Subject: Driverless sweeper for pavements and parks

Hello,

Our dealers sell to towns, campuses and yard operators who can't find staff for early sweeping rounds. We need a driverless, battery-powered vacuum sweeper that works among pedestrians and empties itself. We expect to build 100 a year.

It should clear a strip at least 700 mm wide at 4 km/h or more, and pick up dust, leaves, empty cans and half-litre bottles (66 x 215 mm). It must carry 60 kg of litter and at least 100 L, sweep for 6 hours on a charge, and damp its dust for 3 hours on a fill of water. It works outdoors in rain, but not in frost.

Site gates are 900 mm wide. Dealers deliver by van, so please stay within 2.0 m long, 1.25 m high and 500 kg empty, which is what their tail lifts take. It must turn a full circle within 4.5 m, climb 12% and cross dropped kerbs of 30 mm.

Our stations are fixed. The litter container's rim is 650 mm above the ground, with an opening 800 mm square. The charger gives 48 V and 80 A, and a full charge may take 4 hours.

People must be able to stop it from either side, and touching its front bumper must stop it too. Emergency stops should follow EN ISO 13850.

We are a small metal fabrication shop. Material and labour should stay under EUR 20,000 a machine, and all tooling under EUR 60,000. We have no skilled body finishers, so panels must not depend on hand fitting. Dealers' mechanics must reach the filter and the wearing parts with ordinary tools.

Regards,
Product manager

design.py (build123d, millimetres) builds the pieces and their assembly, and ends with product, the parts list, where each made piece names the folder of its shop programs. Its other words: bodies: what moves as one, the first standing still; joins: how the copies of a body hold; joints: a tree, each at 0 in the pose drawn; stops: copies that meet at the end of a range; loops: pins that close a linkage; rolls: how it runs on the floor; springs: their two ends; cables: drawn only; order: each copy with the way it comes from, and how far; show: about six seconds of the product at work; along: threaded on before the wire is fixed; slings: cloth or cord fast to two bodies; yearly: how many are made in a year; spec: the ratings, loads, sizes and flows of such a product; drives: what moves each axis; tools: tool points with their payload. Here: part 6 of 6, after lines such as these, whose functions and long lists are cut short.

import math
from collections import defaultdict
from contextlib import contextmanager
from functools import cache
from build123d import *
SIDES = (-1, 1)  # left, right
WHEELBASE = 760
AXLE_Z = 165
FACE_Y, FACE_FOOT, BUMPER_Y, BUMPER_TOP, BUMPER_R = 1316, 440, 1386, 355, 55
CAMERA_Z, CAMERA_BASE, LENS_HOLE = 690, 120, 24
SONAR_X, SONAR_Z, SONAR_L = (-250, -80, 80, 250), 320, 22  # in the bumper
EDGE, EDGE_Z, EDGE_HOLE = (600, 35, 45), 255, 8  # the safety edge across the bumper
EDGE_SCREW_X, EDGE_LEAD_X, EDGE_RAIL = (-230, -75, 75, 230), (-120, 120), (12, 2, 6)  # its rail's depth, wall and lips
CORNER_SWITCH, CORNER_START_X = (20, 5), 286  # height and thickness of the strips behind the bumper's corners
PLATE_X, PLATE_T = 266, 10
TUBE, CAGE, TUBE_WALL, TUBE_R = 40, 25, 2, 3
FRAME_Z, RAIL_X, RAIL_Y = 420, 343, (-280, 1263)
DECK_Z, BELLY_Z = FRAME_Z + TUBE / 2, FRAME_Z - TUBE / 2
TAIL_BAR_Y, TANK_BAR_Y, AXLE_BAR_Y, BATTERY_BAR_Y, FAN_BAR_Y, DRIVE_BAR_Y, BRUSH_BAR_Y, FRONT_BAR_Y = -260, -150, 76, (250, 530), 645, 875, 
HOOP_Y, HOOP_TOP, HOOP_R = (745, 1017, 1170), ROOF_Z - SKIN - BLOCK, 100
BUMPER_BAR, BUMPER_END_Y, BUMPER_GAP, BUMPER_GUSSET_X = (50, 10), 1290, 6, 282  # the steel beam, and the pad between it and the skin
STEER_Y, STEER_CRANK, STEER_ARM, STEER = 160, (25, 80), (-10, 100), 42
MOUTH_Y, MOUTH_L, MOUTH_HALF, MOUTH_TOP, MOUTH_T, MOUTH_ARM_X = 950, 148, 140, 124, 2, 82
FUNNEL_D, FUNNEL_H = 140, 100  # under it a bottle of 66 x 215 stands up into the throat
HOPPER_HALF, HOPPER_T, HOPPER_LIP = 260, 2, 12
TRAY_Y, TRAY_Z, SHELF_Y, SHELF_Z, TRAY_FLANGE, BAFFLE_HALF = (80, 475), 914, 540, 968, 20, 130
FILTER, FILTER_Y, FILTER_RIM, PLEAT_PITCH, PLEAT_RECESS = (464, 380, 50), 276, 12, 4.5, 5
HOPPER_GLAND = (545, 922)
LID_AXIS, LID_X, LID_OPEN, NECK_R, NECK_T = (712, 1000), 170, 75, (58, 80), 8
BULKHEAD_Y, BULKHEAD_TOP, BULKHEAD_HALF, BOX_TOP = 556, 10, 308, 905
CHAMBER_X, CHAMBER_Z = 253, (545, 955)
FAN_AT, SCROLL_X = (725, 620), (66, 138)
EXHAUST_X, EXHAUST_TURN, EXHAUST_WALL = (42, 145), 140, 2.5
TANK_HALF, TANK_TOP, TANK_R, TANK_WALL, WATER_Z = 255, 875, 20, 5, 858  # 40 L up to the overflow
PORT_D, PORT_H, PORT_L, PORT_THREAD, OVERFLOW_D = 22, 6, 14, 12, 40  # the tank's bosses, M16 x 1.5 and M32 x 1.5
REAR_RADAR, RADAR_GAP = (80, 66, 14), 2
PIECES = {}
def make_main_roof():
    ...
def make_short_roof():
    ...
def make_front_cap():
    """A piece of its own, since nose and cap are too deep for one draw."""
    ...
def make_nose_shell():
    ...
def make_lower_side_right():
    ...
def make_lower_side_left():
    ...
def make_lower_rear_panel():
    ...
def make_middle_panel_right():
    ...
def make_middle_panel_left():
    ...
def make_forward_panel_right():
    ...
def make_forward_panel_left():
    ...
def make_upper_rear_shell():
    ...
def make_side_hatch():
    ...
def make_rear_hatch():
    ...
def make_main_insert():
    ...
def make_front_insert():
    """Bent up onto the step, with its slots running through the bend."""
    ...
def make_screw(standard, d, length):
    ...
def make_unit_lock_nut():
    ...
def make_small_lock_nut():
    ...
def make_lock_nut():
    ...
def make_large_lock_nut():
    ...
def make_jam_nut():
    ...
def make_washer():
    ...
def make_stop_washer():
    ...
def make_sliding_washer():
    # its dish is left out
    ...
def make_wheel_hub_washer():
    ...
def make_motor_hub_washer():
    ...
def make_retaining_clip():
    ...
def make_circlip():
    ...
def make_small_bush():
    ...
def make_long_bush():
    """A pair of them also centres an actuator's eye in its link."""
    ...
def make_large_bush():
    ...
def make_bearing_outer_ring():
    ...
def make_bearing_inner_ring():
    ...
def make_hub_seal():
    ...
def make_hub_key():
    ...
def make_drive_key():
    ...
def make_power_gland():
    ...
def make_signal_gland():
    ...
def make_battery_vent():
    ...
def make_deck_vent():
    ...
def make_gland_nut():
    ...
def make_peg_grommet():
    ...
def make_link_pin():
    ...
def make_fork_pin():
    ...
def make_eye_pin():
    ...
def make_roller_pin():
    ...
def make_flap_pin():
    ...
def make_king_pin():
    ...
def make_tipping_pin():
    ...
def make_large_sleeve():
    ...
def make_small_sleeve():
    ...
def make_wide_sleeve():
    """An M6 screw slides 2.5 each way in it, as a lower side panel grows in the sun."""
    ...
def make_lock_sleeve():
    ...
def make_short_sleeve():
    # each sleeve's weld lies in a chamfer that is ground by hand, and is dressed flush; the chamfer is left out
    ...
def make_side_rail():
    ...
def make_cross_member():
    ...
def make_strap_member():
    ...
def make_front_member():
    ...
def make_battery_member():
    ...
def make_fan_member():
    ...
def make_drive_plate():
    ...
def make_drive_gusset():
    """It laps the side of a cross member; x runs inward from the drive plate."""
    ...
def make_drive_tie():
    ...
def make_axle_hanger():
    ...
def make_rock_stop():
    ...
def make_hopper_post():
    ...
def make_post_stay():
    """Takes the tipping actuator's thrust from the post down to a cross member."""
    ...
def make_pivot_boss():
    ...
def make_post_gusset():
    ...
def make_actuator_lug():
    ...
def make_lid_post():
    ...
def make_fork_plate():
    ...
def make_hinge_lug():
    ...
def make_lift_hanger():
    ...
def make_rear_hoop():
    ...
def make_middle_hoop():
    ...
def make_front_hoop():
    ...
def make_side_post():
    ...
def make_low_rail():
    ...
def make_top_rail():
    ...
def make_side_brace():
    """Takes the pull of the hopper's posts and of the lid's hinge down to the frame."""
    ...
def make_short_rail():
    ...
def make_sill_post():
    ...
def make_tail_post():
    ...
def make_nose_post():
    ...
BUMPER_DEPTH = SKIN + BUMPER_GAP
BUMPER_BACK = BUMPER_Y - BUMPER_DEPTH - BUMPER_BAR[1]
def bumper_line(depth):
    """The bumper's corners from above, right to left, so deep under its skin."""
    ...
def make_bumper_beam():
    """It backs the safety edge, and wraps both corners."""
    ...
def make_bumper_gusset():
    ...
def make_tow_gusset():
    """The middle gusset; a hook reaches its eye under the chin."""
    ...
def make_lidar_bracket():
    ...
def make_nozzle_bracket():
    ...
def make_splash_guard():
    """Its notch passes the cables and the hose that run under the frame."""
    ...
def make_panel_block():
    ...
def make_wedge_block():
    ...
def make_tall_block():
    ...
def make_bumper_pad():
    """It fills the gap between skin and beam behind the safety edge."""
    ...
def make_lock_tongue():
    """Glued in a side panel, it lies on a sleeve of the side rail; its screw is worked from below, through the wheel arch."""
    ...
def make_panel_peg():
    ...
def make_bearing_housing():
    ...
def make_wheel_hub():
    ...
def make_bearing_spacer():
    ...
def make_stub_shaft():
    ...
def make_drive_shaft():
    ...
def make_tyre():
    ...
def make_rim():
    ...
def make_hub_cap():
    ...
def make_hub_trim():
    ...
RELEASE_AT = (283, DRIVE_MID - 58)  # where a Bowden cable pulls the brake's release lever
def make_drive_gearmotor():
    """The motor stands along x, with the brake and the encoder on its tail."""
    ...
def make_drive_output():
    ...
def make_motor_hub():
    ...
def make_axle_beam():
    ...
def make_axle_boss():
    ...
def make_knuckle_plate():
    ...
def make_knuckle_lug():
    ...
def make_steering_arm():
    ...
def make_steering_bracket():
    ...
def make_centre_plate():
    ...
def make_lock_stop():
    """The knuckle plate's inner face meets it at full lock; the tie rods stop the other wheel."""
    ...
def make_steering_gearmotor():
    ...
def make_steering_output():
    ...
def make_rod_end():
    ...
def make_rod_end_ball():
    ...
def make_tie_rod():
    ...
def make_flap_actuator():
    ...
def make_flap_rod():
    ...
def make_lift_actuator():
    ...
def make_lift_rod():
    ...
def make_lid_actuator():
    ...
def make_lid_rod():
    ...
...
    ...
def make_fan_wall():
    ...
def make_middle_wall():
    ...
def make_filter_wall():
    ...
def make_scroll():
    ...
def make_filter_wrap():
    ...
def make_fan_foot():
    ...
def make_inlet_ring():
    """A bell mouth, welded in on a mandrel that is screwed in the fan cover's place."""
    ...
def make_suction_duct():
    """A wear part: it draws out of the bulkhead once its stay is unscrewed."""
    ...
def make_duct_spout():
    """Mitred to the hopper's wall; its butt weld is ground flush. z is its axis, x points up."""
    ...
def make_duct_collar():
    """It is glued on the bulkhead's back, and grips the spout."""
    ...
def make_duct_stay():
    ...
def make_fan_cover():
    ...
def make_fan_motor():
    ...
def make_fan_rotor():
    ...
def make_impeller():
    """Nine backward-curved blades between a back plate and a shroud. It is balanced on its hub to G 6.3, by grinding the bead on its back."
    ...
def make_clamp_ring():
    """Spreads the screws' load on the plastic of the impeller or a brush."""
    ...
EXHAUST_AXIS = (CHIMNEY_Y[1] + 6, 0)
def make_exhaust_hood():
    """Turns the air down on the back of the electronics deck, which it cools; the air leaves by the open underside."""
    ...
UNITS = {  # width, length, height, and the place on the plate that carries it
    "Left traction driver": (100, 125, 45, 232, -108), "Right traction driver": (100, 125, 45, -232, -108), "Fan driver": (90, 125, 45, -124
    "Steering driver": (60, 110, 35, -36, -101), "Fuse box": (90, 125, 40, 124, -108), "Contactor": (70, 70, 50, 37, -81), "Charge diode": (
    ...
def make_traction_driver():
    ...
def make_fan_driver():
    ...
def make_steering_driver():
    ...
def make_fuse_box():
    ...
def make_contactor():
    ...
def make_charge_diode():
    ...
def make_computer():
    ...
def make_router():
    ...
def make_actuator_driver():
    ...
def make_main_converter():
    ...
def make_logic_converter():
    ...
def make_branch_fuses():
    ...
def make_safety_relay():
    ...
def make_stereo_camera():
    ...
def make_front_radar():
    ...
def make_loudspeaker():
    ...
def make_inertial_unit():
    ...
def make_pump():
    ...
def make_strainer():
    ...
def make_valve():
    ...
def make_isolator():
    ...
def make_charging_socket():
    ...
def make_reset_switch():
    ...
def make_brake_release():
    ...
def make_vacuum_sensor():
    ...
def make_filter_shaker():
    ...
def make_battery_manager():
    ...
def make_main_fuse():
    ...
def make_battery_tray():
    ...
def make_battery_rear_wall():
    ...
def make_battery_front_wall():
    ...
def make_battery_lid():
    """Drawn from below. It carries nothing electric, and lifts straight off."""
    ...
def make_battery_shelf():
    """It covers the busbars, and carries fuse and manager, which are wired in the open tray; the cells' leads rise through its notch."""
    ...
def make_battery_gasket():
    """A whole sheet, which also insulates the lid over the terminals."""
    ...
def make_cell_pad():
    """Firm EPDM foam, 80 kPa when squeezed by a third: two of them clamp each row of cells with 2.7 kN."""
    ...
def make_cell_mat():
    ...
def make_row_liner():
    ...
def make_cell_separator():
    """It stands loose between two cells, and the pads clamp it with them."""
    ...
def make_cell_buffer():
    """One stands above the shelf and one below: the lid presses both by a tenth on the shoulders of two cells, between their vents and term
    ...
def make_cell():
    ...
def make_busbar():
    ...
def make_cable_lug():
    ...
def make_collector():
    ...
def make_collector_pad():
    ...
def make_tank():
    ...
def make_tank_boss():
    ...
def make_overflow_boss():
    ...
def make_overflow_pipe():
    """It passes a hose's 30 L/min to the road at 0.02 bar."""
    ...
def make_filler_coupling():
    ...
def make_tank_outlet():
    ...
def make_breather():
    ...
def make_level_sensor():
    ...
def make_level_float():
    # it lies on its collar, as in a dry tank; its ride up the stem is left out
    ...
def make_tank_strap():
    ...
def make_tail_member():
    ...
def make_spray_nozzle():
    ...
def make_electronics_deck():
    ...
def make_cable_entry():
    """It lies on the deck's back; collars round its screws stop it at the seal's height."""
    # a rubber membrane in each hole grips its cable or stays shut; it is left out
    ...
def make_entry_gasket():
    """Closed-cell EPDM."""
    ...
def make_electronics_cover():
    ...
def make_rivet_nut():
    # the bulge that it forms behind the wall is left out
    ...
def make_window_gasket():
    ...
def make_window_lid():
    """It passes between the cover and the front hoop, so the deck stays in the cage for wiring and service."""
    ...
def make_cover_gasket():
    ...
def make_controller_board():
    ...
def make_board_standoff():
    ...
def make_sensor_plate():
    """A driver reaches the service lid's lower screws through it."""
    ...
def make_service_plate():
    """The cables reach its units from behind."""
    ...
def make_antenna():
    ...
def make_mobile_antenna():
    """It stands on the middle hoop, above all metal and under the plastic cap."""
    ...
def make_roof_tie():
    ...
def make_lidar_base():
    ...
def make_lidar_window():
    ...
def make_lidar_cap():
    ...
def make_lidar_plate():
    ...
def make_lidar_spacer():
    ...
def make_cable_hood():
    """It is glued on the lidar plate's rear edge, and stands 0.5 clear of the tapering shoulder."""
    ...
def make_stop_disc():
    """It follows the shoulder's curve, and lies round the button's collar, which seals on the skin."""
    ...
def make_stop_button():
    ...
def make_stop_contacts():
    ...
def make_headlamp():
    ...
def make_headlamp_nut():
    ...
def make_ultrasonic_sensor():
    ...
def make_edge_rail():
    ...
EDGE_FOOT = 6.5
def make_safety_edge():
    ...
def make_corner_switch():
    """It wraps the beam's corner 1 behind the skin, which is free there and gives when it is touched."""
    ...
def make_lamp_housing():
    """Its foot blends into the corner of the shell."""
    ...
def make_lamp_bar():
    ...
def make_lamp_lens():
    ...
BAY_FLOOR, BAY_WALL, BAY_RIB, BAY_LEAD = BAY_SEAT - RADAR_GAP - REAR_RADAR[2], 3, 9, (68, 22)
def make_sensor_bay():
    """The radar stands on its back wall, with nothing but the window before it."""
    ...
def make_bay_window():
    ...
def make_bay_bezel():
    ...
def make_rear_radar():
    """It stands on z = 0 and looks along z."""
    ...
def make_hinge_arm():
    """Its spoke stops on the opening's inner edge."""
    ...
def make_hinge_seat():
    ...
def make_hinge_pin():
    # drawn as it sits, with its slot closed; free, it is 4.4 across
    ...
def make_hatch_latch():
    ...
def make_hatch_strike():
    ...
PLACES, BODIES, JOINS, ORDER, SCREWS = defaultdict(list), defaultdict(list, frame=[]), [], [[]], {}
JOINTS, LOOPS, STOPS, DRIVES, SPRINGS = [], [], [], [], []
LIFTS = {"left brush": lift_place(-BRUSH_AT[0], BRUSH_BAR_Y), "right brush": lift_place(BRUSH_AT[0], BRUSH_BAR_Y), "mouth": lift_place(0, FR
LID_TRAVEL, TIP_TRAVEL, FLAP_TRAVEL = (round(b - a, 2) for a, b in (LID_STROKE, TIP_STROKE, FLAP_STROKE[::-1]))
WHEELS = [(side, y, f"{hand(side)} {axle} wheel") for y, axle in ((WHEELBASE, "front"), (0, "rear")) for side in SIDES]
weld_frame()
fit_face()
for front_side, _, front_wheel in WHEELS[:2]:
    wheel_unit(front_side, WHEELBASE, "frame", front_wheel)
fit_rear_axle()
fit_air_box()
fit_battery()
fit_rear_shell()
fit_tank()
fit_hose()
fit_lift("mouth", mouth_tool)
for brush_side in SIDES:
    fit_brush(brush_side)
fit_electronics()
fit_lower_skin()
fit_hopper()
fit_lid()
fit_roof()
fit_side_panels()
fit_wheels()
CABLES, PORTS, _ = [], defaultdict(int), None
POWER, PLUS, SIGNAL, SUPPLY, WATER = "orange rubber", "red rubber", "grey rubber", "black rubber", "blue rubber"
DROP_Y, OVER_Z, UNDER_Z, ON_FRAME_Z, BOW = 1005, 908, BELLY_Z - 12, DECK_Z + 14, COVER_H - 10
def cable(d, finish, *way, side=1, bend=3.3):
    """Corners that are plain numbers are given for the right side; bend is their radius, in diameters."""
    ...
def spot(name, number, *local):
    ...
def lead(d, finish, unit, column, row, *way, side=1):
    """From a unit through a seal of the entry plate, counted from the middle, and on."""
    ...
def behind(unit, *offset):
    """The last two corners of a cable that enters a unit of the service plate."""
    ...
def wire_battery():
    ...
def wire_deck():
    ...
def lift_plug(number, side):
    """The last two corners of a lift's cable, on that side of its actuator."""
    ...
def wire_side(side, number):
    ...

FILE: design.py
def wire_rest():
    over, face = ((_, DROP_Y, _), (_, _, OVER_Z), (_, 1160, _)), RAIL_Y[1] + CAGE + 8
    lead(13, POWER, "Fan driver", 3, 0, (_, 900, _), (_, 830, FAN_AT[1]), (_, FAN_AT[0] + 48, _), side=-1)
    for side, column, d, finish, z in ((1, 4, 9, POWER, 290), (-1, 1, 6, SIGNAL, 310)):
        lead(d, finish, "Steering driver", column, -(side > 0), (_, 985, _), (180, 935, 480), (276, _, UNDER_Z), (_, STEER_Y, _), (155, _, _), (_, _, 355), "rear axle", (70, _, z), (40, _, _), side=side)
    lead(5, SUPPLY, "Actuator driver", 0, -1, (_, DROP_Y, _), (_, _, ON_FRAME_Z), (_, 1080, _), (74, 1190, _), (_, _, 380), "mouth lift case", *lift_plug(1, -1), side=-1)
    lead(5, SUPPLY, "Actuator driver", 2, -1, (_, DROP_Y - 10, _), (_, _, DECK_Z), (245, 910, BELLY_Z), (_, _, 320), (220, _, _), "flap opening case", *[spot("Flap actuator", 1, x, 22, 0) for x in (-12, 13.5)])
    # The hopper's cable crosses beside the pivot in a free loop, and forks inside the gland to shaker and fill sensor
    inside, shaker = Vector(HOPPER_HALF - 30, *HOPPER_GLAND), spot("Filter shaker", 1, 16, UNITS["Filter shaker"][1] / 2, 12)
    lead(6, SUPPLY, "Actuator driver", 5, 0, (_, 970, _), (_, _, 540), (314, 900, ON_FRAME_Z + 12), (_, -178, _), (311, _, 885), (_, -215, _),
         "hopper", (284, -210, 780), (277, -175, 745), (_, _, 955), (_, 440, _), (308, 500, HOPPER_GLAND[1]), (_, HOPPER_GLAND[0], _), inside)
    cable(4, SUPPLY, "hopper", inside, (170, _, _), (_, _, shaker.Z), (shaker.X, 500, _), shaker)
    cable(4, SIGNAL, "hopper", inside, *[spot("Ultrasonic sensor", 5, 0, 0, -z) for z in (SONAR_L + 24, SONAR_L)])
    lead(5, SIGNAL, "Board: Vacuum sensor", 8, 0, (_, 900, _), (CHAMBER_X + 12, 820, UNITS["Vacuum sensor"][4]), (_, UNITS["Vacuum sensor"][3] + 20, _))
    lead(5, SIGNAL, "Safety relay", 8, 0, (_, 960, _), (_, 900, 790), *behind("Reset switch", 0, 0), side=-1)
    # The right corner switch, the safety edge and the left corner switch lie in series
    forward, above = ((_, DROP_Y, _), (_, _, ON_FRAME_Z)), EDGE_Z + BUMPER_BAR[0] / 2 + 14
    (x, y), (_x, front) = bumper_line(BUMPER_DEPTH - CORNER_SWITCH[1] / 2)[:2]
    lead(5, SIGNAL, "Safety relay", 6, -1, *forward, (_, 1110, _), (_, _, UNDER_Z), (300, _, _), (x, 1220, EDGE_Z), (_, y, _))
    for side in SIDES:
        cable(4, SIGNAL, (EDGE_LEAD_X[1], BUMPER_Y + EDGE_FOOT, EDGE_Z), (_, BUMPER_BACK - 15, _), (_, _, above), (_, front, _), (CORNER_START_X + 8, _, _), (_, _, EDGE_Z + CORNER_SWITCH[0] / 2), side=side)
    lead(5, SIGNAL, "Board: Ultrasonic", 6, -1, *forward, (_, 1290, _), (_, 1320, SONAR_Z + 50), (-SONAR_X[0], _, _), (_, BUMPER_Y - SONAR_L, SONAR_Z + 8), side=-1)
    for first, second in zip(SONAR_X, SONAR_X[1:]):
        cable(4, SIGNAL, (first, BUMPER_Y - SONAR_L, SONAR_Z + 6), (_, 1346, SONAR_Z + 28), (second, _, _), (_, BUMPER_Y - SONAR_L, SONAR_Z + 6))
    for side in SIDES:  # Bowden cables, from the handle behind the side hatch to the brakes
        x, z = side * (PLATE_X + RELEASE_AT[1]), AXLE_Z + RELEASE_AT[0]
        crossing = ((-140, _, z), (x, _, _)) if side > 0 else ((x, _, z),)
        handle = [spot("Brake release", 1, 3 * side, 0, depth) for depth in (0, -125 - 25 * side)]
        cable(5, SUPPLY, *handle, (_, DRIVE_BAR_Y, 700), *crossing, (_, WHEELBASE + 6, _), bend=12)
    lead(6, SUPPLY, "Actuator driver", 5, 1, (_, 850, _), (LID_X, 790, _), (_, 735, _), "lid opening case", *[spot("Lid actuator", 1, x, 38, 0) for x in (-10, 14)], side=-1)
    lead(6, SUPPLY, "Board: Pump", 2, 1, (_, 800, _), (235, 740, 672), (_, BACK_Y + 75, _), side=-1)
    lead(5, SUPPLY, "Board: Valve", 3, 1, (_, 900, _), (138, 800, _), (_, BACK_Y + 46, _), (UNITS["Valve"][3], _, _), (_, _, 655), side=-1)
    lead(5, SIGNAL, "Board: Rear radar", 1, -1, (_, DROP_Y, _), (_, _, 500), (308, 970, _), (_, _, UNDER_Z), (_, -215, _), (BAY_LEAD[0], _, _), *[spot("Rear radar", 1, x, BAY_LEAD[1], z) for x, z in ((BAY_LEAD[0], -30), (BAY_LEAD[0], 9), (REAR_RADAR[0] / 2, 9))])
    lead(5, SIGNAL, "Board: Level sensor", 1, -1, (_, DROP_Y, _), (_, _, 500), (308, 970, _), (_, _, UNDER_Z), (_, -200, _), (180, -295, _), (_, _, TANK_TOP + PORT_H + 32), *[spot("Level sensor", 1, 0, 0, z) for z in (32, 10)], side=-1)
    lead(5, SIGNAL, "Board: Front radar", 4, 1, *over, (108, face, 780), (_, _, 600), (35, _, _))
    lead(5, SIGNAL, "Computer", 4, 1, *over, (108, face, 780), (_, _, 620), side=-1)
    lead(5, SIGNAL, "Computer", 1, 1, *over, (_, face, 780), (_, _, CAMERA_Z + 20))
    lead(5, SIGNAL, "Computer", 0, 1, *over, (20, 1260, 780), (_, _, 650), side=-1)
    lead(4, SUPPLY, "Router", 0, 1, *over[:2], (_, 1080, _), (_, _, HOOP_TOP + 10), (_, HOOP_Y[2] - 31, _))
    for column, x in ((2, -8), (3, 8)):
        lead(4, SUPPLY, "Router", column, 1, *over[:2], (_, 1090, _), (x, _, HOOP_TOP + 10), (_, HOOP_Y[1] + 39, _))
    strainer, pump, valve = (UNITS[name][3] for name in ("Strainer", "Pump", "Valve"))
    cable(13, WATER, spot("Tank outlet", 1, 0, 0, 18), (_, _, 372), (_, 150, _), (285, 210, _), (_, BACK_Y + 32, _), (297, _, 765), (strainer, _, _), (_, _, 670), side=-1)
    cable(13, WATER, (strainer, BACK_Y + 25, 580), (_, _, 485), (pump, _, _), (_, _, 537), side=-1)
    cable(10, WATER, (pump, BACK_Y + 20, 687), (_, _, 725), (valve, _, _), (_, _, 655), side=-1)


wire_battery()
wire_deck()
for wired_number, wired_side in enumerate(SIDES, 1):
    wire_side(wired_side, wired_number)
wire_rest()

if __name__ == "__main__":
    assembly = Compound(children=[
        *[place * make_side_rail() for place in PLACES["Side rail"]],  # Side rail
        *[place * make_battery_member() for place in PLACES["Battery member"]],  # Battery member
        *[place * make_tail_member() for place in PLACES["Tail member"]],  # Tail member
        *[place * make_cross_member() for place in PLACES["Cross member"]],  # Cross member
        *[place * make_strap_member() for place in PLACES["Strap member"]],  # Strap member
        *[place * make_fan_member() for place in PLACES["Fan member"]],  # Fan member
        *[place * make_front_member() for place in PLACES["Front member"]],  # Front member
        *[place * make_large_sleeve() for place in PLACES["Large sleeve"]],  # Large sleeve
        *[place * make_small_sleeve() for place in PLACES["Small sleeve"]],  # Small sleeve
        *[place * make_drive_plate() for place in PLACES["Drive plate"]],  # Drive plate
        *[place * make_drive_gusset() for place in PLACES["Drive gusset"]],  # Drive gusset
        *[place * make_drive_tie() for place in PLACES["Drive tie"]],  # Drive tie
        *[place * make_axle_hanger() for place in PLACES["Axle hanger"]],  # Axle hanger
        *[place * make_rock_stop() for place in PLACES["Rock stop"]],  # Rock stop
        *[place * make_lift_hanger() for place in PLACES["Lift hanger"]],  # Lift hanger
        *[place * make_tail_post() for place in PLACES["Tail post"]],  # Tail post
        *[place * make_nose_post() for place in PLACES["Nose post"]],  # Nose post
        *[place * make_sensor_plate() for place in PLACES["Sensor plate"]],  # Sensor plate
        *[place * make_nozzle_bracket() for place in PLACES["Nozzle bracket"]],  # Nozzle bracket
        *[place * make_tow_gusset() for place in PLACES["Tow gusset"]],  # Tow gusset
        *[place * make_bumper_gusset() for place in PLACES["Bumper gusset"]],  # Bumper gusset
        *[place * make_bumper_beam() for place in PLACES["Bumper beam"]],  # Bumper beam
        *[place * make_actuator_lug() for place in PLACES["Actuator lug"]],  # Actuator lug
        *[place * make_lid_post() for place in PLACES["Lid post"]],  # Lid post
        *[place * make_fork_plate() for place in PLACES["Fork plate"]],  # Fork plate
        *[place * make_rear_hoop() for place in PLACES["Rear hoop"]],  # Rear hoop
        *[place * make_middle_hoop() for place in PLACES["Middle hoop"]],  # Middle hoop
        *[place * make_front_hoop() for place in PLACES["Front hoop"]],  # Front hoop
        *[place * make_short_sleeve() for place in PLACES["Short sleeve"]],  # Short sleeve
        *[place * make_roof_tie() for place in PLACES["Roof tie"]],  # Roof tie
        *[place * make_wide_sleeve() for place in PLACES["Wide sleeve"]],  # Wide sleeve
        *[place * make_lock_sleeve() for place in PLACES["Lock sleeve"]],  # Lock sleeve
        *[place * make_sill_post() for place in PLACES["Sill post"]],  # Sill post
        *[place * make_splash_guard() for place in PLACES["Splash guard"]],  # Splash guard
        *[place * make_side_post() for place in PLACES["Side post"]],  # Side post
        *[place * make_low_rail() for place in PLACES["Low rail"]],  # Low rail
        *[place * make_top_rail() for place in PLACES["Top rail"]],  # Top rail
        *[place * make_short_rail() for place in PLACES["Short rail"]],  # Short rail
        *[place * make_side_brace() for place in PLACES["Side brace"]],  # Side brace
        *[place * make_hopper_post() for place in PLACES["Hopper post"]],  # Hopper post
        *[place * make_pivot_boss() for place in PLACES["Pivot boss"]],  # Pivot boss
        *[place * make_post_stay() for place in PLACES["Post stay"]],  # Post stay
        *[place * make_post_gusset() for place in PLACES["Post gusset"]],  # Post gusset
        *[place * make_lidar_bracket() for place in PLACES["Lidar bracket"]],  # Lidar bracket
        *[place * make_hinge_lug() for place in PLACES["Hinge lug"]],  # Hinge lug
        *[place * make_service_plate() for place in PLACES["Service plate"]],  # Service plate
        *[place * make_small_bush() for place in PLACES["Small bush"]],  # Small bush
        *[place * make_large_bush() for place in PLACES["Large bush"]],  # Large bush
        *[place * make_stereo_camera() for place in PLACES["Stereo camera"]],  # Stereo camera
        *[place * make_screw(*SCREWS["Cap screw M4x8"]) for place in PLACES["Cap screw M4x8"]],  # Cap screw M4x8
        *[place * make_front_radar() for place in PLACES["Front radar"]],  # Front radar
        *[place * make_inertial_unit() for place in PLACES["Inertial unit"]],  # Inertial unit
        *[place * make_loudspeaker() for place in PLACES["Loudspeaker"]],  # Loudspeaker
        *[place * make_bearing_housing() for place in PLACES["Bearing housing"]],  # Bearing housing
        *[place * make_bearing_outer_ring() for place in PLACES["Bearing outer ring"]],  # Bearing outer ring
        *[place * make_bearing_inner_ring() for place in PLACES["Bearing inner ring"]],  # Bearing inner ring
        *[place * make_bearing_spacer() for place in PLACES["Bearing spacer"]],  # Bearing spacer
        *[place * make_hub_seal() for place in PLACES["Hub seal"]],  # Hub seal
        *[place * make_drive_shaft() for place in PLACES["Drive shaft"]],  # Drive shaft
        *[place * make_drive_key() for place in PLACES["Drive key"]],  # Drive key
        *[place * make_drive_gearmotor() for place in PLACES["Drive gearmotor"]],  # Drive gearmotor
        *[place * make_drive_output() for place in PLACES["Drive output"]],  # Drive output
        *[place * make_screw(*SCREWS["Cap screw M8x35"]) for place in PLACES["Cap screw M8x35"]],  # Cap screw M8x35
        *[place * make_hub_key() for place in PLACES["Hub key"]],  # Hub key
        *[place * make_wheel_hub() for place in PLACES["Wheel hub"]],  # Wheel hub
        *[place * make_wheel_hub_washer() for place in PLACES["Wheel hub washer"]],  # Wheel hub washer
        *[place * make_screw(*SCREWS["Bolt M10x20"]) for place in PLACES["Bolt M10x20"]],  # Bolt M10x20
        *[place * make_axle_beam() for place in PLACES["Axle beam"]],  # Axle beam
        *[place * make_axle_boss() for place in PLACES["Axle boss"]],  # Axle boss
        *[place * make_steering_bracket() for place in PLACES["Steering bracket"]],  # Steering bracket
        *[place * make_lock_stop() for place in PLACES["Lock stop"]],  # Lock stop
        *[place * make_steering_gearmotor() for place in PLACES["Steering gearmotor"]],  # Steering gearmotor
        *[place * make_steering_output() for place in PLACES["Steering output"]],  # Steering output
        *[place * make_screw(*SCREWS["Cap screw M6x16"]) for place in PLACES["Cap screw M6x16"]],  # Cap screw M6x16
        *[place * make_motor_hub() for place in PLACES["Motor hub"]],  # Motor hub
        *[place * make_motor_hub_washer() for place in PLACES["Motor hub washer"]],  # Motor hub washer
        *[place * make_screw(*SCREWS["Cap screw M8x20"]) for place in PLACES["Cap screw M8x20"]],  # Cap screw M8x20
        *[place * make_centre_plate() for place in PLACES["Centre plate"]],  # Centre plate
        *[place * make_screw(*SCREWS["Cap screw M6x20"]) for place in PLACES["Cap screw M6x20"]],  # Cap screw M6x20
        *[place * make_knuckle_plate() for place in PLACES["Knuckle plate"]],  # Knuckle plate
        *[place * make_knuckle_lug() for place in PLACES["Knuckle lug"]],  # Knuckle lug
        *[place * make_steering_arm() for place in PLACES["Steering arm"]],  # Steering arm
        *[place * make_king_pin() for place in PLACES["King pin"]],  # King pin
        *[place * make_circlip() for place in PLACES["Circlip"]],  # Circlip
        *[place * make_washer() for place in PLACES["Washer"]],  # Washer
        *[place * make_tie_rod() for place in PLACES["Tie rod"]],  # Tie rod
        *[place * make_jam_nut() for place in PLACES["Jam nut"]],  # Jam nut
        *[place * make_rod_end() for place in PLACES["Rod end"]],  # Rod end
        *[place * make_rod_end_ball() for place in PLACES["Rod end ball"]],  # Rod end ball
        *[place * make_large_lock_nut() for place in PLACES["Large lock nut"]],  # Large lock nut
        *[place * make_screw(*SCREWS["Bolt M10x40"]) for place in PLACES["Bolt M10x40"]],  # Bolt M10x40
        *[place * make_stub_shaft() for place in PLACES["Stub shaft"]],  # Stub shaft
        *[place * make_bulkhead() for place in PLACES["Bulkhead"]],  # Bulkhead
        *[place * make_middle_wall() for place in PLACES["Middle wall"]],  # Middle wall
        *[place * make_inlet_ring() for place in PLACES["Inlet ring"]],  # Inlet ring
        *[place * make_scroll() for place in PLACES["Scroll"]],  # Scroll
        *[place * make_fan_wall() for place in PLACES["Fan wall"]],  # Fan wall
        *[place * make_fan_foot() for place in PLACES["Fan foot"]],  # Fan foot
        *[place * make_filter_wrap() for place in PLACES["Filter wrap"]],  # Filter wrap
        *[place * make_filter_wall() for place in PLACES["Filter wall"]],  # Filter wall
        *[place * make_vacuum_sensor() for place in PLACES["Vacuum sensor"]],  # Vacuum sensor
        *[place * make_pump() for place in PLACES["Pump"]],  # Pump
        *[place * make_screw(*SCREWS["Cap screw M4x12"]) for place in PLACES["Cap screw M4x12"]],  # Cap screw M4x12
        *[place * make_unit_lock_nut() for place in PLACES["Unit lock nut"]],  # Unit lock nut
        *[place * make_strainer() for place in PLACES["Strainer"]],  # Strainer
        *[place * make_valve() for place in PLACES["Valve"]],  # Valve
        *[place * make_fan_cover() for place in PLACES["Fan cover"]],  # Fan cover
        *[place * make_fan_motor() for place in PLACES["Fan motor"]],  # Fan motor
        *[place * make_fan_rotor() for place in PLACES["Fan rotor"]],  # Fan rotor
        *[place * make_impeller() for place in PLACES["Impeller"]],  # Impeller
        *[place * make_clamp_ring() for place in PLACES["Clamp ring"]],  # Clamp ring
        *[place * make_screw(*SCREWS["Cap screw M6x12"]) for place in PLACES["Cap screw M6x12"]],  # Cap screw M6x12
        *[place * make_duct_collar() for place in PLACES["Duct collar"]],  # Duct collar
        *[place * make_suction_duct() for place in PLACES["Suction duct"]],  # Suction duct
        *[place * make_duct_spout() for place in PLACES["Duct spout"]],  # Duct spout
        *[place * make_duct_stay() for place in PLACES["Duct stay"]],  # Duct stay
        *[place * make_screw(*SCREWS["Cap screw M8x50"]) for place in PLACES["Cap screw M8x50"]],  # Cap screw M8x50
        *[place * make_exhaust_hood() for place in PLACES["Exhaust hood"]],  # Exhaust hood
        *[place * make_battery_tray() for place in PLACES["Battery tray"]],  # Battery tray
        *[place * make_battery_rear_wall() for place in PLACES["Battery rear wall"]],  # Battery rear wall
        *[place * make_battery_front_wall() for place in PLACES["Battery front wall"]],  # Battery front wall
        *[place * make_cell_mat() for place in PLACES["Cell mat"]],  # Cell mat
        *[place * make_row_liner() for place in PLACES["Row liner"]],  # Row liner
        *[place * make_cell_pad() for place in PLACES["Cell pad"]],  # Cell pad
        *[place * make_cell() for place in PLACES["Cell"]],  # Cell
        *[place * make_cell_separator() for place in PLACES["Cell separator"]],  # Cell separator
        *[place * make_battery_vent() for place in PLACES["Battery vent"]],  # Battery vent
        *[place * make_gland_nut() for place in PLACES["Gland nut"]],  # Gland nut
        *[place * make_power_gland() for place in PLACES["Power gland"]],  # Power gland
        *[place * make_signal_gland() for place in PLACES["Signal gland"]],  # Signal gland
        *[place * make_busbar() for place in PLACES["Busbar"]],  # Busbar
        *[place * make_cable_lug() for place in PLACES["Cable lug"]],  # Cable lug
        *[place * make_screw(*SCREWS["Cap screw M6x10"]) for place in PLACES["Cap screw M6x10"]],  # Cap screw M6x10
        *[place * make_battery_shelf() for place in PLACES["Battery shelf"]],  # Battery shelf
        *[place * make_cell_buffer() for place in PLACES["Cell buffer"]],  # Cell buffer
        *[place * make_battery_manager() for place in PLACES["Battery manager"]],  # Battery manager
        *[place * make_screw(*SCREWS["Cap screw M4x16"]) for place in PLACES["Cap screw M4x16"]],  # Cap screw M4x16
        *[place * make_main_fuse() for place in PLACES["Main fuse"]],  # Main fuse
        *[place * make_battery_lid() for place in PLACES["Battery lid"]],  # Battery lid
        *[place * make_battery_gasket() for place in PLACES["Battery gasket"]],  # Battery gasket
        *[place * make_stop_washer() for place in PLACES["Stop washer"]],  # Stop washer
        *[place * make_lock_nut() for place in PLACES["Lock nut"]],  # Lock nut
        *[place * make_screw(*SCREWS["Bolt M8x65"]) for place in PLACES["Bolt M8x65"]],  # Bolt M8x65

        *[place * make_collector() for place in PLACES["Collector"]],  # Collector
        *[place * make_collector_pad() for place in PLACES["Collector pad"]],  # Collector pad
        *[place * make_upper_rear_shell() for place in PLACES["Upper rear shell"]],  # Upper rear shell
        *[place * make_panel_block() for place in PLACES["Panel block"]],  # Panel block
        *[place * make_lamp_housing() for place in PLACES["Lamp housing"]],  # Lamp housing
        *[place * make_screw(*SCREWS["Tapping screw 2.9x9.5"]) for place in PLACES["Tapping screw 2.9x9.5"]],  # Tapping screw 2.9x9.5
        *[place * make_lamp_bar() for place in PLACES["Lamp bar"]],  # Lamp bar
        *[place * make_lamp_lens() for place in PLACES["Lamp lens"]],  # Lamp lens
        *[place * make_hinge_seat() for place in PLACES["Hinge seat"]],  # Hinge seat
        *[place * make_hatch_latch() for place in PLACES["Hatch latch"]],  # Hatch latch
        *[place * make_hinge_arm() for place in PLACES["Hinge arm"]],  # Hinge arm
        *[place * make_hinge_pin() for place in PLACES["Hinge pin"]],  # Hinge pin
        *[place * make_rear_hatch() for place in PLACES["Rear hatch"]],  # Rear hatch
        *[place * make_hatch_strike() for place in PLACES["Hatch strike"]],  # Hatch strike
        *[place * make_tank() for place in PLACES["Tank"]],  # Tank
        *[place * make_tank_boss() for place in PLACES["Tank boss"]],  # Tank boss
        *[place * make_filler_coupling() for place in PLACES["Filler coupling"]],  # Filler coupling
        *[place * make_tank_outlet() for place in PLACES["Tank outlet"]],  # Tank outlet
        *[place * make_overflow_boss() for place in PLACES["Overflow boss"]],  # Overflow boss
        *[place * make_overflow_pipe() for place in PLACES["Overflow pipe"]],  # Overflow pipe
        *[place * make_breather() for place in PLACES["Breather"]],  # Breather
        *[place * make_level_sensor() for place in PLACES["Level sensor"]],  # Level sensor
        *[place * make_level_float() for place in PLACES["Level float"]],  # Level float
        *[place * make_tank_strap() for place in PLACES["Tank strap"]],  # Tank strap
        *[place * make_screw(*SCREWS["Button screw M6x50"]) for place in PLACES["Button screw M6x50"]],  # Button screw M6x50
        *[place * make_small_lock_nut() for place in PLACES["Small lock nut"]],  # Small lock nut
        *[place * make_spray_nozzle() for place in PLACES["Spray nozzle"]],  # Spray nozzle
        *[place * make_suction_hose() for place in PLACES["Suction hose"]],  # Suction hose
        *[place * make_hose_cuff() for place in PLACES["Hose cuff"]],  # Hose cuff
        *[place * make_hose_clamp() for place in PLACES["Hose clamp"]],  # Hose clamp
        *[place * make_link() for place in PLACES["Link"]],  # Link
        *[place * make_long_bush() for place in PLACES["Long bush"]],  # Long bush
        *[place * make_lift_actuator() for place in PLACES["Lift actuator"]],  # Lift actuator
        *[place * make_lift_rod() for place in PLACES["Lift rod"]],  # Lift rod
        *[place * make_link_pin() for place in PLACES["Link pin"]],  # Link pin
        *[place * make_retaining_clip() for place in PLACES["Retaining clip"]],  # Retaining clip
        *[place * make_carrier() for place in PLACES["Carrier"]],  # Carrier
        *[place * make_mouth_yoke() for place in PLACES["Mouth yoke"]],  # Mouth yoke
        *[place * make_yoke_lug() for place in PLACES["Yoke lug"]],  # Yoke lug
        *[place * make_mouth_arm() for place in PLACES["Mouth arm"]],  # Mouth arm
        *[place * make_mouth_hood() for place in PLACES["Mouth hood"]],  # Mouth hood
        *[place * make_mouth_wall() for place in PLACES["Mouth wall"]],  # Mouth wall
        *[place * make_mouth_funnel() for place in PLACES["Mouth funnel"]],  # Mouth funnel
        *[place * make_mouth_spigot() for place in PLACES["Mouth spigot"]],  # Mouth spigot
        *[place * make_roller_pin() for place in PLACES["Roller pin"]],  # Roller pin
        *[place * make_rear_skirt() for place in PLACES["Rear skirt"]],  # Rear skirt
        *[place * make_skirt_strip() for place in PLACES["Skirt strip"]],  # Skirt strip
        *[place * make_screw(*SCREWS["Button screw M6x16"]) for place in PLACES["Button screw M6x16"]],  # Button screw M6x16
        *[place * make_flap_actuator() for place in PLACES["Flap actuator"]],  # Flap actuator
        *[place * make_flap_rod() for place in PLACES["Flap rod"]],  # Flap rod
        *[place * make_eye_pin() for place in PLACES["Eye pin"]],  # Eye pin
        *[place * make_flap_lug() for place in PLACES["Flap lug"]],  # Flap lug
        *[place * make_front_flap() for place in PLACES["Front flap"]],  # Front flap
        *[place * make_flap_pin() for place in PLACES["Flap pin"]],  # Flap pin
        *[place * make_mouth_roller() for place in PLACES["Mouth roller"]],  # Mouth roller
        *[place * make_eye_bolt() for place in PLACES["Eye bolt"]],  # Eye bolt
        *[place * make_brush_plate() for place in PLACES["Brush plate"]],  # Brush plate
        *[place * make_spring_lug() for place in PLACES["Spring lug"]],  # Spring lug
        *[place * make_brush_gearmotor() for place in PLACES["Brush gearmotor"]],  # Brush gearmotor
        *[place * make_brush_output() for place in PLACES["Brush output"]],  # Brush output
        *[place * make_brush() for place in PLACES["Brush"]],  # Brush
        *[place * make_screw(*SCREWS["Cap screw M6x25"]) for place in PLACES["Cap screw M6x25"]],  # Cap screw M6x25
        *[place * make_relief_spring() for place in PLACES["Relief spring"]],  # Relief spring
        *[place * make_electronics_deck() for place in PLACES["Electronics deck"]],  # Electronics deck
        *[place * make_entry_gasket() for place in PLACES["Entry gasket"]],  # Entry gasket
        *[place * make_cable_entry() for place in PLACES["Cable entry"]],  # Cable entry
        *[place * make_deck_vent() for place in PLACES["Deck vent"]],  # Deck vent
        *[place * make_traction_driver() for place in PLACES["Traction driver"]],  # Traction driver
        *[place * make_fan_driver() for place in PLACES["Fan driver"]],  # Fan driver
        *[place * make_steering_driver() for place in PLACES["Steering driver"]],  # Steering driver
        *[place * make_fuse_box() for place in PLACES["Fuse box"]],  # Fuse box
        *[place * make_contactor() for place in PLACES["Contactor"]],  # Contactor
        *[place * make_charge_diode() for place in PLACES["Charge diode"]],  # Charge diode
        *[place * make_computer() for place in PLACES["Computer"]],  # Computer
        *[place * make_router() for place in PLACES["Router"]],  # Router
        *[place * make_actuator_driver() for place in PLACES["Actuator driver"]],  # Actuator driver
        *[place * make_main_converter() for place in PLACES["Main converter"]],  # Main converter
        *[place * make_logic_converter() for place in PLACES["Logic converter"]],  # Logic converter
        *[place * make_safety_relay() for place in PLACES["Safety relay"]],  # Safety relay
        *[place * make_branch_fuses() for place in PLACES["Branch fuses"]],  # Branch fuses
        *[place * make_board_standoff() for place in PLACES["Board standoff"]],  # Board standoff
        *[place * make_controller_board() for place in PLACES["Controller board"]],  # Controller board
        *[place * make_screw(*SCREWS["Cap screw M3x6"]) for place in PLACES["Cap screw M3x6"]],  # Cap screw M3x6
        *[place * make_cover_gasket() for place in PLACES["Cover gasket"]],  # Cover gasket
        *[place * make_electronics_cover() for place in PLACES["Electronics cover"]],  # Electronics cover
        *[place * make_rivet_nut() for place in PLACES["Rivet nut"]],  # Rivet nut
        *[place * make_window_gasket() for place in PLACES["Window gasket"]],  # Window gasket
        *[place * make_screw(*SCREWS["Cap screw M6x40"]) for place in PLACES["Cap screw M6x40"]],  # Cap screw M6x40
        *[place * make_isolator() for place in PLACES["Isolator"]],  # Isolator
        *[place * make_charging_socket() for place in PLACES["Charging socket"]],  # Charging socket
        *[place * make_reset_switch() for place in PLACES["Reset switch"]],  # Reset switch
        *[place * make_brake_release() for place in PLACES["Brake release"]],  # Brake release
        *[place * make_window_lid() for place in PLACES["Window lid"]],  # Window lid
        *[place * make_screw(*SCREWS["Cap screw M4x10"]) for place in PLACES["Cap screw M4x10"]],  # Cap screw M4x10
        *[place * make_antenna() for place in PLACES["Antenna"]],  # Antenna
        *[place * make_mobile_antenna() for place in PLACES["Mobile antenna"]],  # Mobile antenna
        *[place * make_lower_rear_panel() for place in PLACES["Lower rear panel"]],  # Lower rear panel
        *[place * make_tall_block() for place in PLACES["Tall block"]],  # Tall block
        *[place * make_sensor_bay() for place in PLACES["Sensor bay"]],  # Sensor bay
        *[place * make_rear_radar() for place in PLACES["Rear radar"]],  # Rear radar
        *[place * make_bay_window() for place in PLACES["Bay window"]],  # Bay window
        *[place * make_bay_bezel() for place in PLACES["Bay bezel"]],  # Bay bezel
        *[place * make_screw(*SCREWS["Tapping screw 2.9x13"]) for place in PLACES["Tapping screw 2.9x13"]],  # Tapping screw 2.9x13
        *[place * make_corner_switch() for place in PLACES["Corner switch"]],  # Corner switch
        *[place * make_peg_grommet() for place in PLACES["Peg grommet"]],  # Peg grommet
        *[place * make_nose_shell() for place in PLACES["Nose shell"]],  # Nose shell
        *[place * make_wedge_block() for place in PLACES["Wedge block"]],  # Wedge block
        *[place * make_panel_peg() for place in PLACES["Panel peg"]],  # Panel peg
        *[place * make_bumper_pad() for place in PLACES["Bumper pad"]],  # Bumper pad
        *[place * make_ultrasonic_sensor() for place in PLACES["Ultrasonic sensor"]],  # Ultrasonic sensor
        *[place * make_headlamp_nut() for place in PLACES["Headlamp nut"]],  # Headlamp nut
        *[place * make_headlamp() for place in PLACES["Headlamp"]],  # Headlamp
        *[place * make_edge_rail() for place in PLACES["Edge rail"]],  # Edge rail
        *[place * make_screw(*SCREWS["Button screw M6x20"]) for place in PLACES["Button screw M6x20"]],  # Button screw M6x20
        *[place * make_safety_edge() for place in PLACES["Safety edge"]],  # Safety edge
        *[place * make_lower_side_left() for place in PLACES["Lower side left"]],  # Lower side left
        *[place * make_screw(*SCREWS["Cap screw M6x55"]) for place in PLACES["Cap screw M6x55"]],  # Cap screw M6x55
        *[place * make_sliding_washer() for place in PLACES["Sliding washer"]],  # Sliding washer
        *[place * make_screw(*SCREWS["Cap screw M6x60"]) for place in PLACES["Cap screw M6x60"]],  # Cap screw M6x60
        *[place * make_lower_side_right() for place in PLACES["Lower side right"]],  # Lower side right
        *[place * make_hopper_pad() for place in PLACES["Hopper pad"]],  # Hopper pad
        *[place * make_tipping_actuator() for place in PLACES["Tipping actuator"]],  # Tipping actuator
        *[place * make_tipping_rod() for place in PLACES["Tipping rod"]],  # Tipping rod
        *[place * make_hopper_tub() for place in PLACES["Hopper tub"]],  # Hopper tub
        *[place * make_inlet_collar() for place in PLACES["Inlet collar"]],  # Inlet collar
        *[place * make_filter_tray() for place in PLACES["Filter tray"]],  # Filter tray
        *[place * make_baffle() for place in PLACES["Baffle"]],  # Baffle
        *[place * make_filter_post() for place in PLACES["Filter post"]],  # Filter post
        *[place * make_pocket_cheek() for place in PLACES["Pocket cheek"]],  # Pocket cheek
        *[place * make_pocket_floor() for place in PLACES["Pocket floor"]],  # Pocket floor
        *[place * make_hopper_side() for place in PLACES["Hopper side"]],  # Hopper side
        *[place * make_hopper_rim() for place in PLACES["Hopper rim"]],  # Hopper rim
        *[place * make_tipping_arm() for place in PLACES["Tipping arm"]],  # Tipping arm
        *[place * make_eye_lug() for place in PLACES["Eye lug"]],  # Eye lug
        *[place * make_lid_stop() for place in PLACES["Lid stop"]],  # Lid stop
        *[place * make_seat_corner() for place in PLACES["Seat corner"]],  # Seat corner
        *[place * make_hopper_gland_side() for place in PLACES["Hopper gland side"]],  # Hopper gland side
        *[place * make_inlet_gasket() for place in PLACES["Inlet gasket"]],  # Inlet gasket
        *[place * make_screen_gasket() for place in PLACES["Screen gasket"]],  # Screen gasket
        *[place * make_tipping_pin() for place in PLACES["Tipping pin"]],  # Tipping pin
        *[place * make_filter_gasket() for place in PLACES["Filter gasket"]],  # Filter gasket
        *[place * make_filter_cartridge() for place in PLACES["Filter cartridge"]],  # Filter cartridge
        *[place * make_filter_frame() for place in PLACES["Filter frame"]],  # Filter frame
        *[place * make_filter_lug() for place in PLACES["Filter lug"]],  # Filter lug
        *[place * make_shaker_grommet() for place in PLACES["Shaker grommet"]],  # Shaker grommet
        *[place * make_shaker_bar() for place in PLACES["Shaker bar"]],  # Shaker bar
        *[place * make_filter_shaker() for place in PLACES["Filter shaker"]],  # Filter shaker
        *[place * make_shaker_pad() for place in PLACES["Shaker pad"]],  # Shaker pad
        *[place * make_filter_knob() for place in PLACES["Filter knob"]],  # Filter knob
        *[place * make_lid_actuator() for place in PLACES["Lid actuator"]],  # Lid actuator
        *[place * make_lid_rod() for place in PLACES["Lid rod"]],  # Lid rod
        *[place * make_fork_pin() for place in PLACES["Fork pin"]],  # Fork pin
        *[place * make_lid_plate() for place in PLACES["Lid plate"]],  # Lid plate
        *[place * make_lid_beam() for place in PLACES["Lid beam"]],  # Lid beam
        *[place * make_lid_tie() for place in PLACES["Lid tie"]],  # Lid tie
        *[place * make_lid_outrigger() for place in PLACES["Lid outrigger"]],  # Lid outrigger
        *[place * make_gooseneck() for place in PLACES["Gooseneck"]],  # Gooseneck
        *[place * make_lid_gasket() for place in PLACES["Lid gasket"]],  # Lid gasket
        *[place * make_main_roof() for place in PLACES["Main roof"]],  # Main roof
        *[place * make_main_insert() for place in PLACES["Main insert"]],  # Main insert
        *[place * make_front_cap() for place in PLACES["Front cap"]],  # Front cap
        *[place * make_short_roof() for place in PLACES["Short roof"]],  # Short roof
        *[place * make_front_insert() for place in PLACES["Front insert"]],  # Front insert
        *[place * make_stop_disc() for place in PLACES["Stop disc"]],  # Stop disc
        *[place * make_stop_button() for place in PLACES["Stop button"]],  # Stop button
        *[place * make_stop_contacts() for place in PLACES["Stop contacts"]],  # Stop contacts
        *[place * make_lidar_spacer() for place in PLACES["Lidar spacer"]],  # Lidar spacer
        *[place * make_lidar_plate() for place in PLACES["Lidar plate"]],  # Lidar plate
        *[place * make_lidar_base() for place in PLACES["Lidar base"]],  # Lidar base
        *[place * make_lidar_window() for place in PLACES["Lidar window"]],  # Lidar window
        *[place * make_lidar_cap() for place in PLACES["Lidar cap"]],  # Lidar cap
        *[place * make_screw(*SCREWS["Cap screw M4x14"]) for place in PLACES["Cap screw M4x14"]],  # Cap screw M4x14
        *[place * make_cable_hood() for place in PLACES["Cable hood"]],  # Cable hood
        *[place * make_screw(*SCREWS["Cap screw M6x45"]) for place in PLACES["Cap screw M6x45"]],  # Cap screw M6x45
        *[place * make_middle_panel_left() for place in PLACES["Middle panel left"]],  # Middle panel left
        *[place * make_lock_tongue() for place in PLACES["Lock tongue"]],  # Lock tongue
        *[place * make_screw(*SCREWS["Cap screw M6x80"]) for place in PLACES["Cap screw M6x80"]],  # Cap screw M6x80
        *[place * make_forward_panel_left() for place in PLACES["Forward panel left"]],  # Forward panel left
        *[place * make_side_hatch() for place in PLACES["Side hatch"]],  # Side hatch
        *[place * make_middle_panel_right() for place in PLACES["Middle panel right"]],  # Middle panel right
        *[place * make_forward_panel_right() for place in PLACES["Forward panel right"]],  # Forward panel right
        *[place * make_rim() for place in PLACES["Rim"]],  # Rim
        *[place * make_tyre() for place in PLACES["Tyre"]],  # Tyre
        *[place * make_screw(*SCREWS["Bolt M10x16"]) for place in PLACES["Bolt M10x16"]],  # Bolt M10x16
        *[place * make_hub_cap() for place in PLACES["Hub cap"]],  # Hub cap
        *[place * make_hub_trim() for place in PLACES["Hub trim"]],  # Hub trim
    ])

LIFTED = {name + " lift": next(j["range"][0] for j in JOINTS if j["name"] == name + " lift") for name in LIFTS}
product = {
    "name": "Driverless vacuum street sweeper",
    "yearly": 100,

    "pieces": PIECES,
    "bodies": dict(BODIES),
    "joins": JOINS,
    "joints": JOINTS,
    "stops": STOPS,
    "loops": LOOPS,
    "springs": SPRINGS,
    "drives": DRIVES,
    "slings": [["Suction hose-1", "frame", "mouth carrier"]],  # it shortens like a bellows as the mouth rises
    "rolls": {"along": [0, 1, 0], "wheels": [[name, f"Tyre-{k + 1}"] for k, (_, _, name) in enumerate(WHEELS)], "driven_by": "left front wheel"},  # both front wheels drive
    "tools": [{"on": "Hopper tub-1", "at": [0, 200, 720], "payload_kg": 60}],
    # 48 V, 150 A, 35 mm2 a pole: 16 cells, main fuse, isolator, fuse box; the return runs through the battery manager. The box's live
    #   ways feed the logic converter and take the charge: socket and collector (80 A, 16 mm2 a pole) come in through the charge diode,
    #   and so are dead when bare. Its switched ways lie behind the contactor: both traction drivers (60 A each) and the fan driver
    #   (40 A) on 10 mm2 a pole, the steering driver (20 A) and the main converter on 4 mm2. A traction motor has three cores of
    #   10 mm2, the fan one cable of 3 x 6 mm2 with its Hall leads, the steering one of 3 x 2.5 mm2; traction and steering motors
    #   each have a further cable for brake and encoder.
    # 24 V, 40 A, 10 mm2 a pole: main converter. Actuator driver, with one cable each to 2 brush motors, 3 lifts, the flap, 2 tipping
    #   actuators, the lid actuator and the hopper (shaker and fill sensor). The right branch fuses feed the brake outputs of the
    #   traction and steering drivers, 3 A each on 1 mm2.
    # 12 V, 20 A, 4 mm2: logic converter. The left branch fuses feed, on 1 mm2 each: computer (8 A; camera, inertial unit,
    #   loudspeaker), router (6 A; 2 lidars, GNSS antenna, and two coaxial leads to the mobile antenna), safety relay (2 A) and
    #   controller board (10 A; pump, valve, 2 lamps and 2 headlamps, each on its own fuse; level sensor; the socket's pilot, which bars
    #   driving; CAN to drivers, radars, ultrasonic sensors, vacuum sensor, battery manager and computer).
    # Either stop button, the safety edge, a corner switch or the computer's stop output opens both channels of the safety relay, which
    #   drops the contactor, the drivers' enable and the brakes. Only the key switch behind the side hatch resets it. Lidars, radars and
    #   ultrasonic sensors slow the robot to 0.25 m/s within 1 m of anything; from there it stops in 25 mm, within the edge's overtravel.
    # Without power, the handle behind the side hatch frees the brakes for towing, and a hexagon key winds lid and hopper.
    # Sweeping ends when the fill sensor sees 110 L; the shaker runs, with the fan off, when the vacuum sensor shows a caked filter.
    "cables": CABLES,
    "order": ORDER[0],
    "show": [
        {"move": {"left front wheel": 200, "right front wheel": 200, "left brush": -720, "right brush": 720, "fan": -1440, "flap opening": FLAP_TRAVEL}, "seconds": 2, "steady": True},
        {"move": {"steering": 35, "flap opening": 0, **LIFTED}, "seconds": 1},
        {"move": {"steering": 0, "lid opening": LID_TRAVEL}, "seconds": 1.2},
        {"move": {"left tipping": TIP_TRAVEL}, "seconds": 1.8},
        {"move": {"left tipping": 0}, "seconds": 1.2},
        {"move": {"lid opening": 0, **dict.fromkeys(LIFTED, 0)}, "seconds": 1}],
    "spec": {"size": [1721, 803, 1120], "grams": 400000, "volts": 48, "watts": 1800, "run_hours": 6, "flows": [
        {"of": "air", "in": [0, MOUTH_Y, MOUTH_TOP + FUNNEL_H / 2], "out": [0, 200, 850], "bore": 80},
        {"of": "air", "in": [0, 200, 850], "out": [4, FILTER_Y, TRAY_Z + 3], "bore": 5},
        {"of": "air", "in": [100, FILTER_Y, RIM_Z - 8], "out": [sum(EXHAUST_X) / 2, EXHAUST_AXIS[0], BOX_TOP + 40], "bore": 20}]},
}
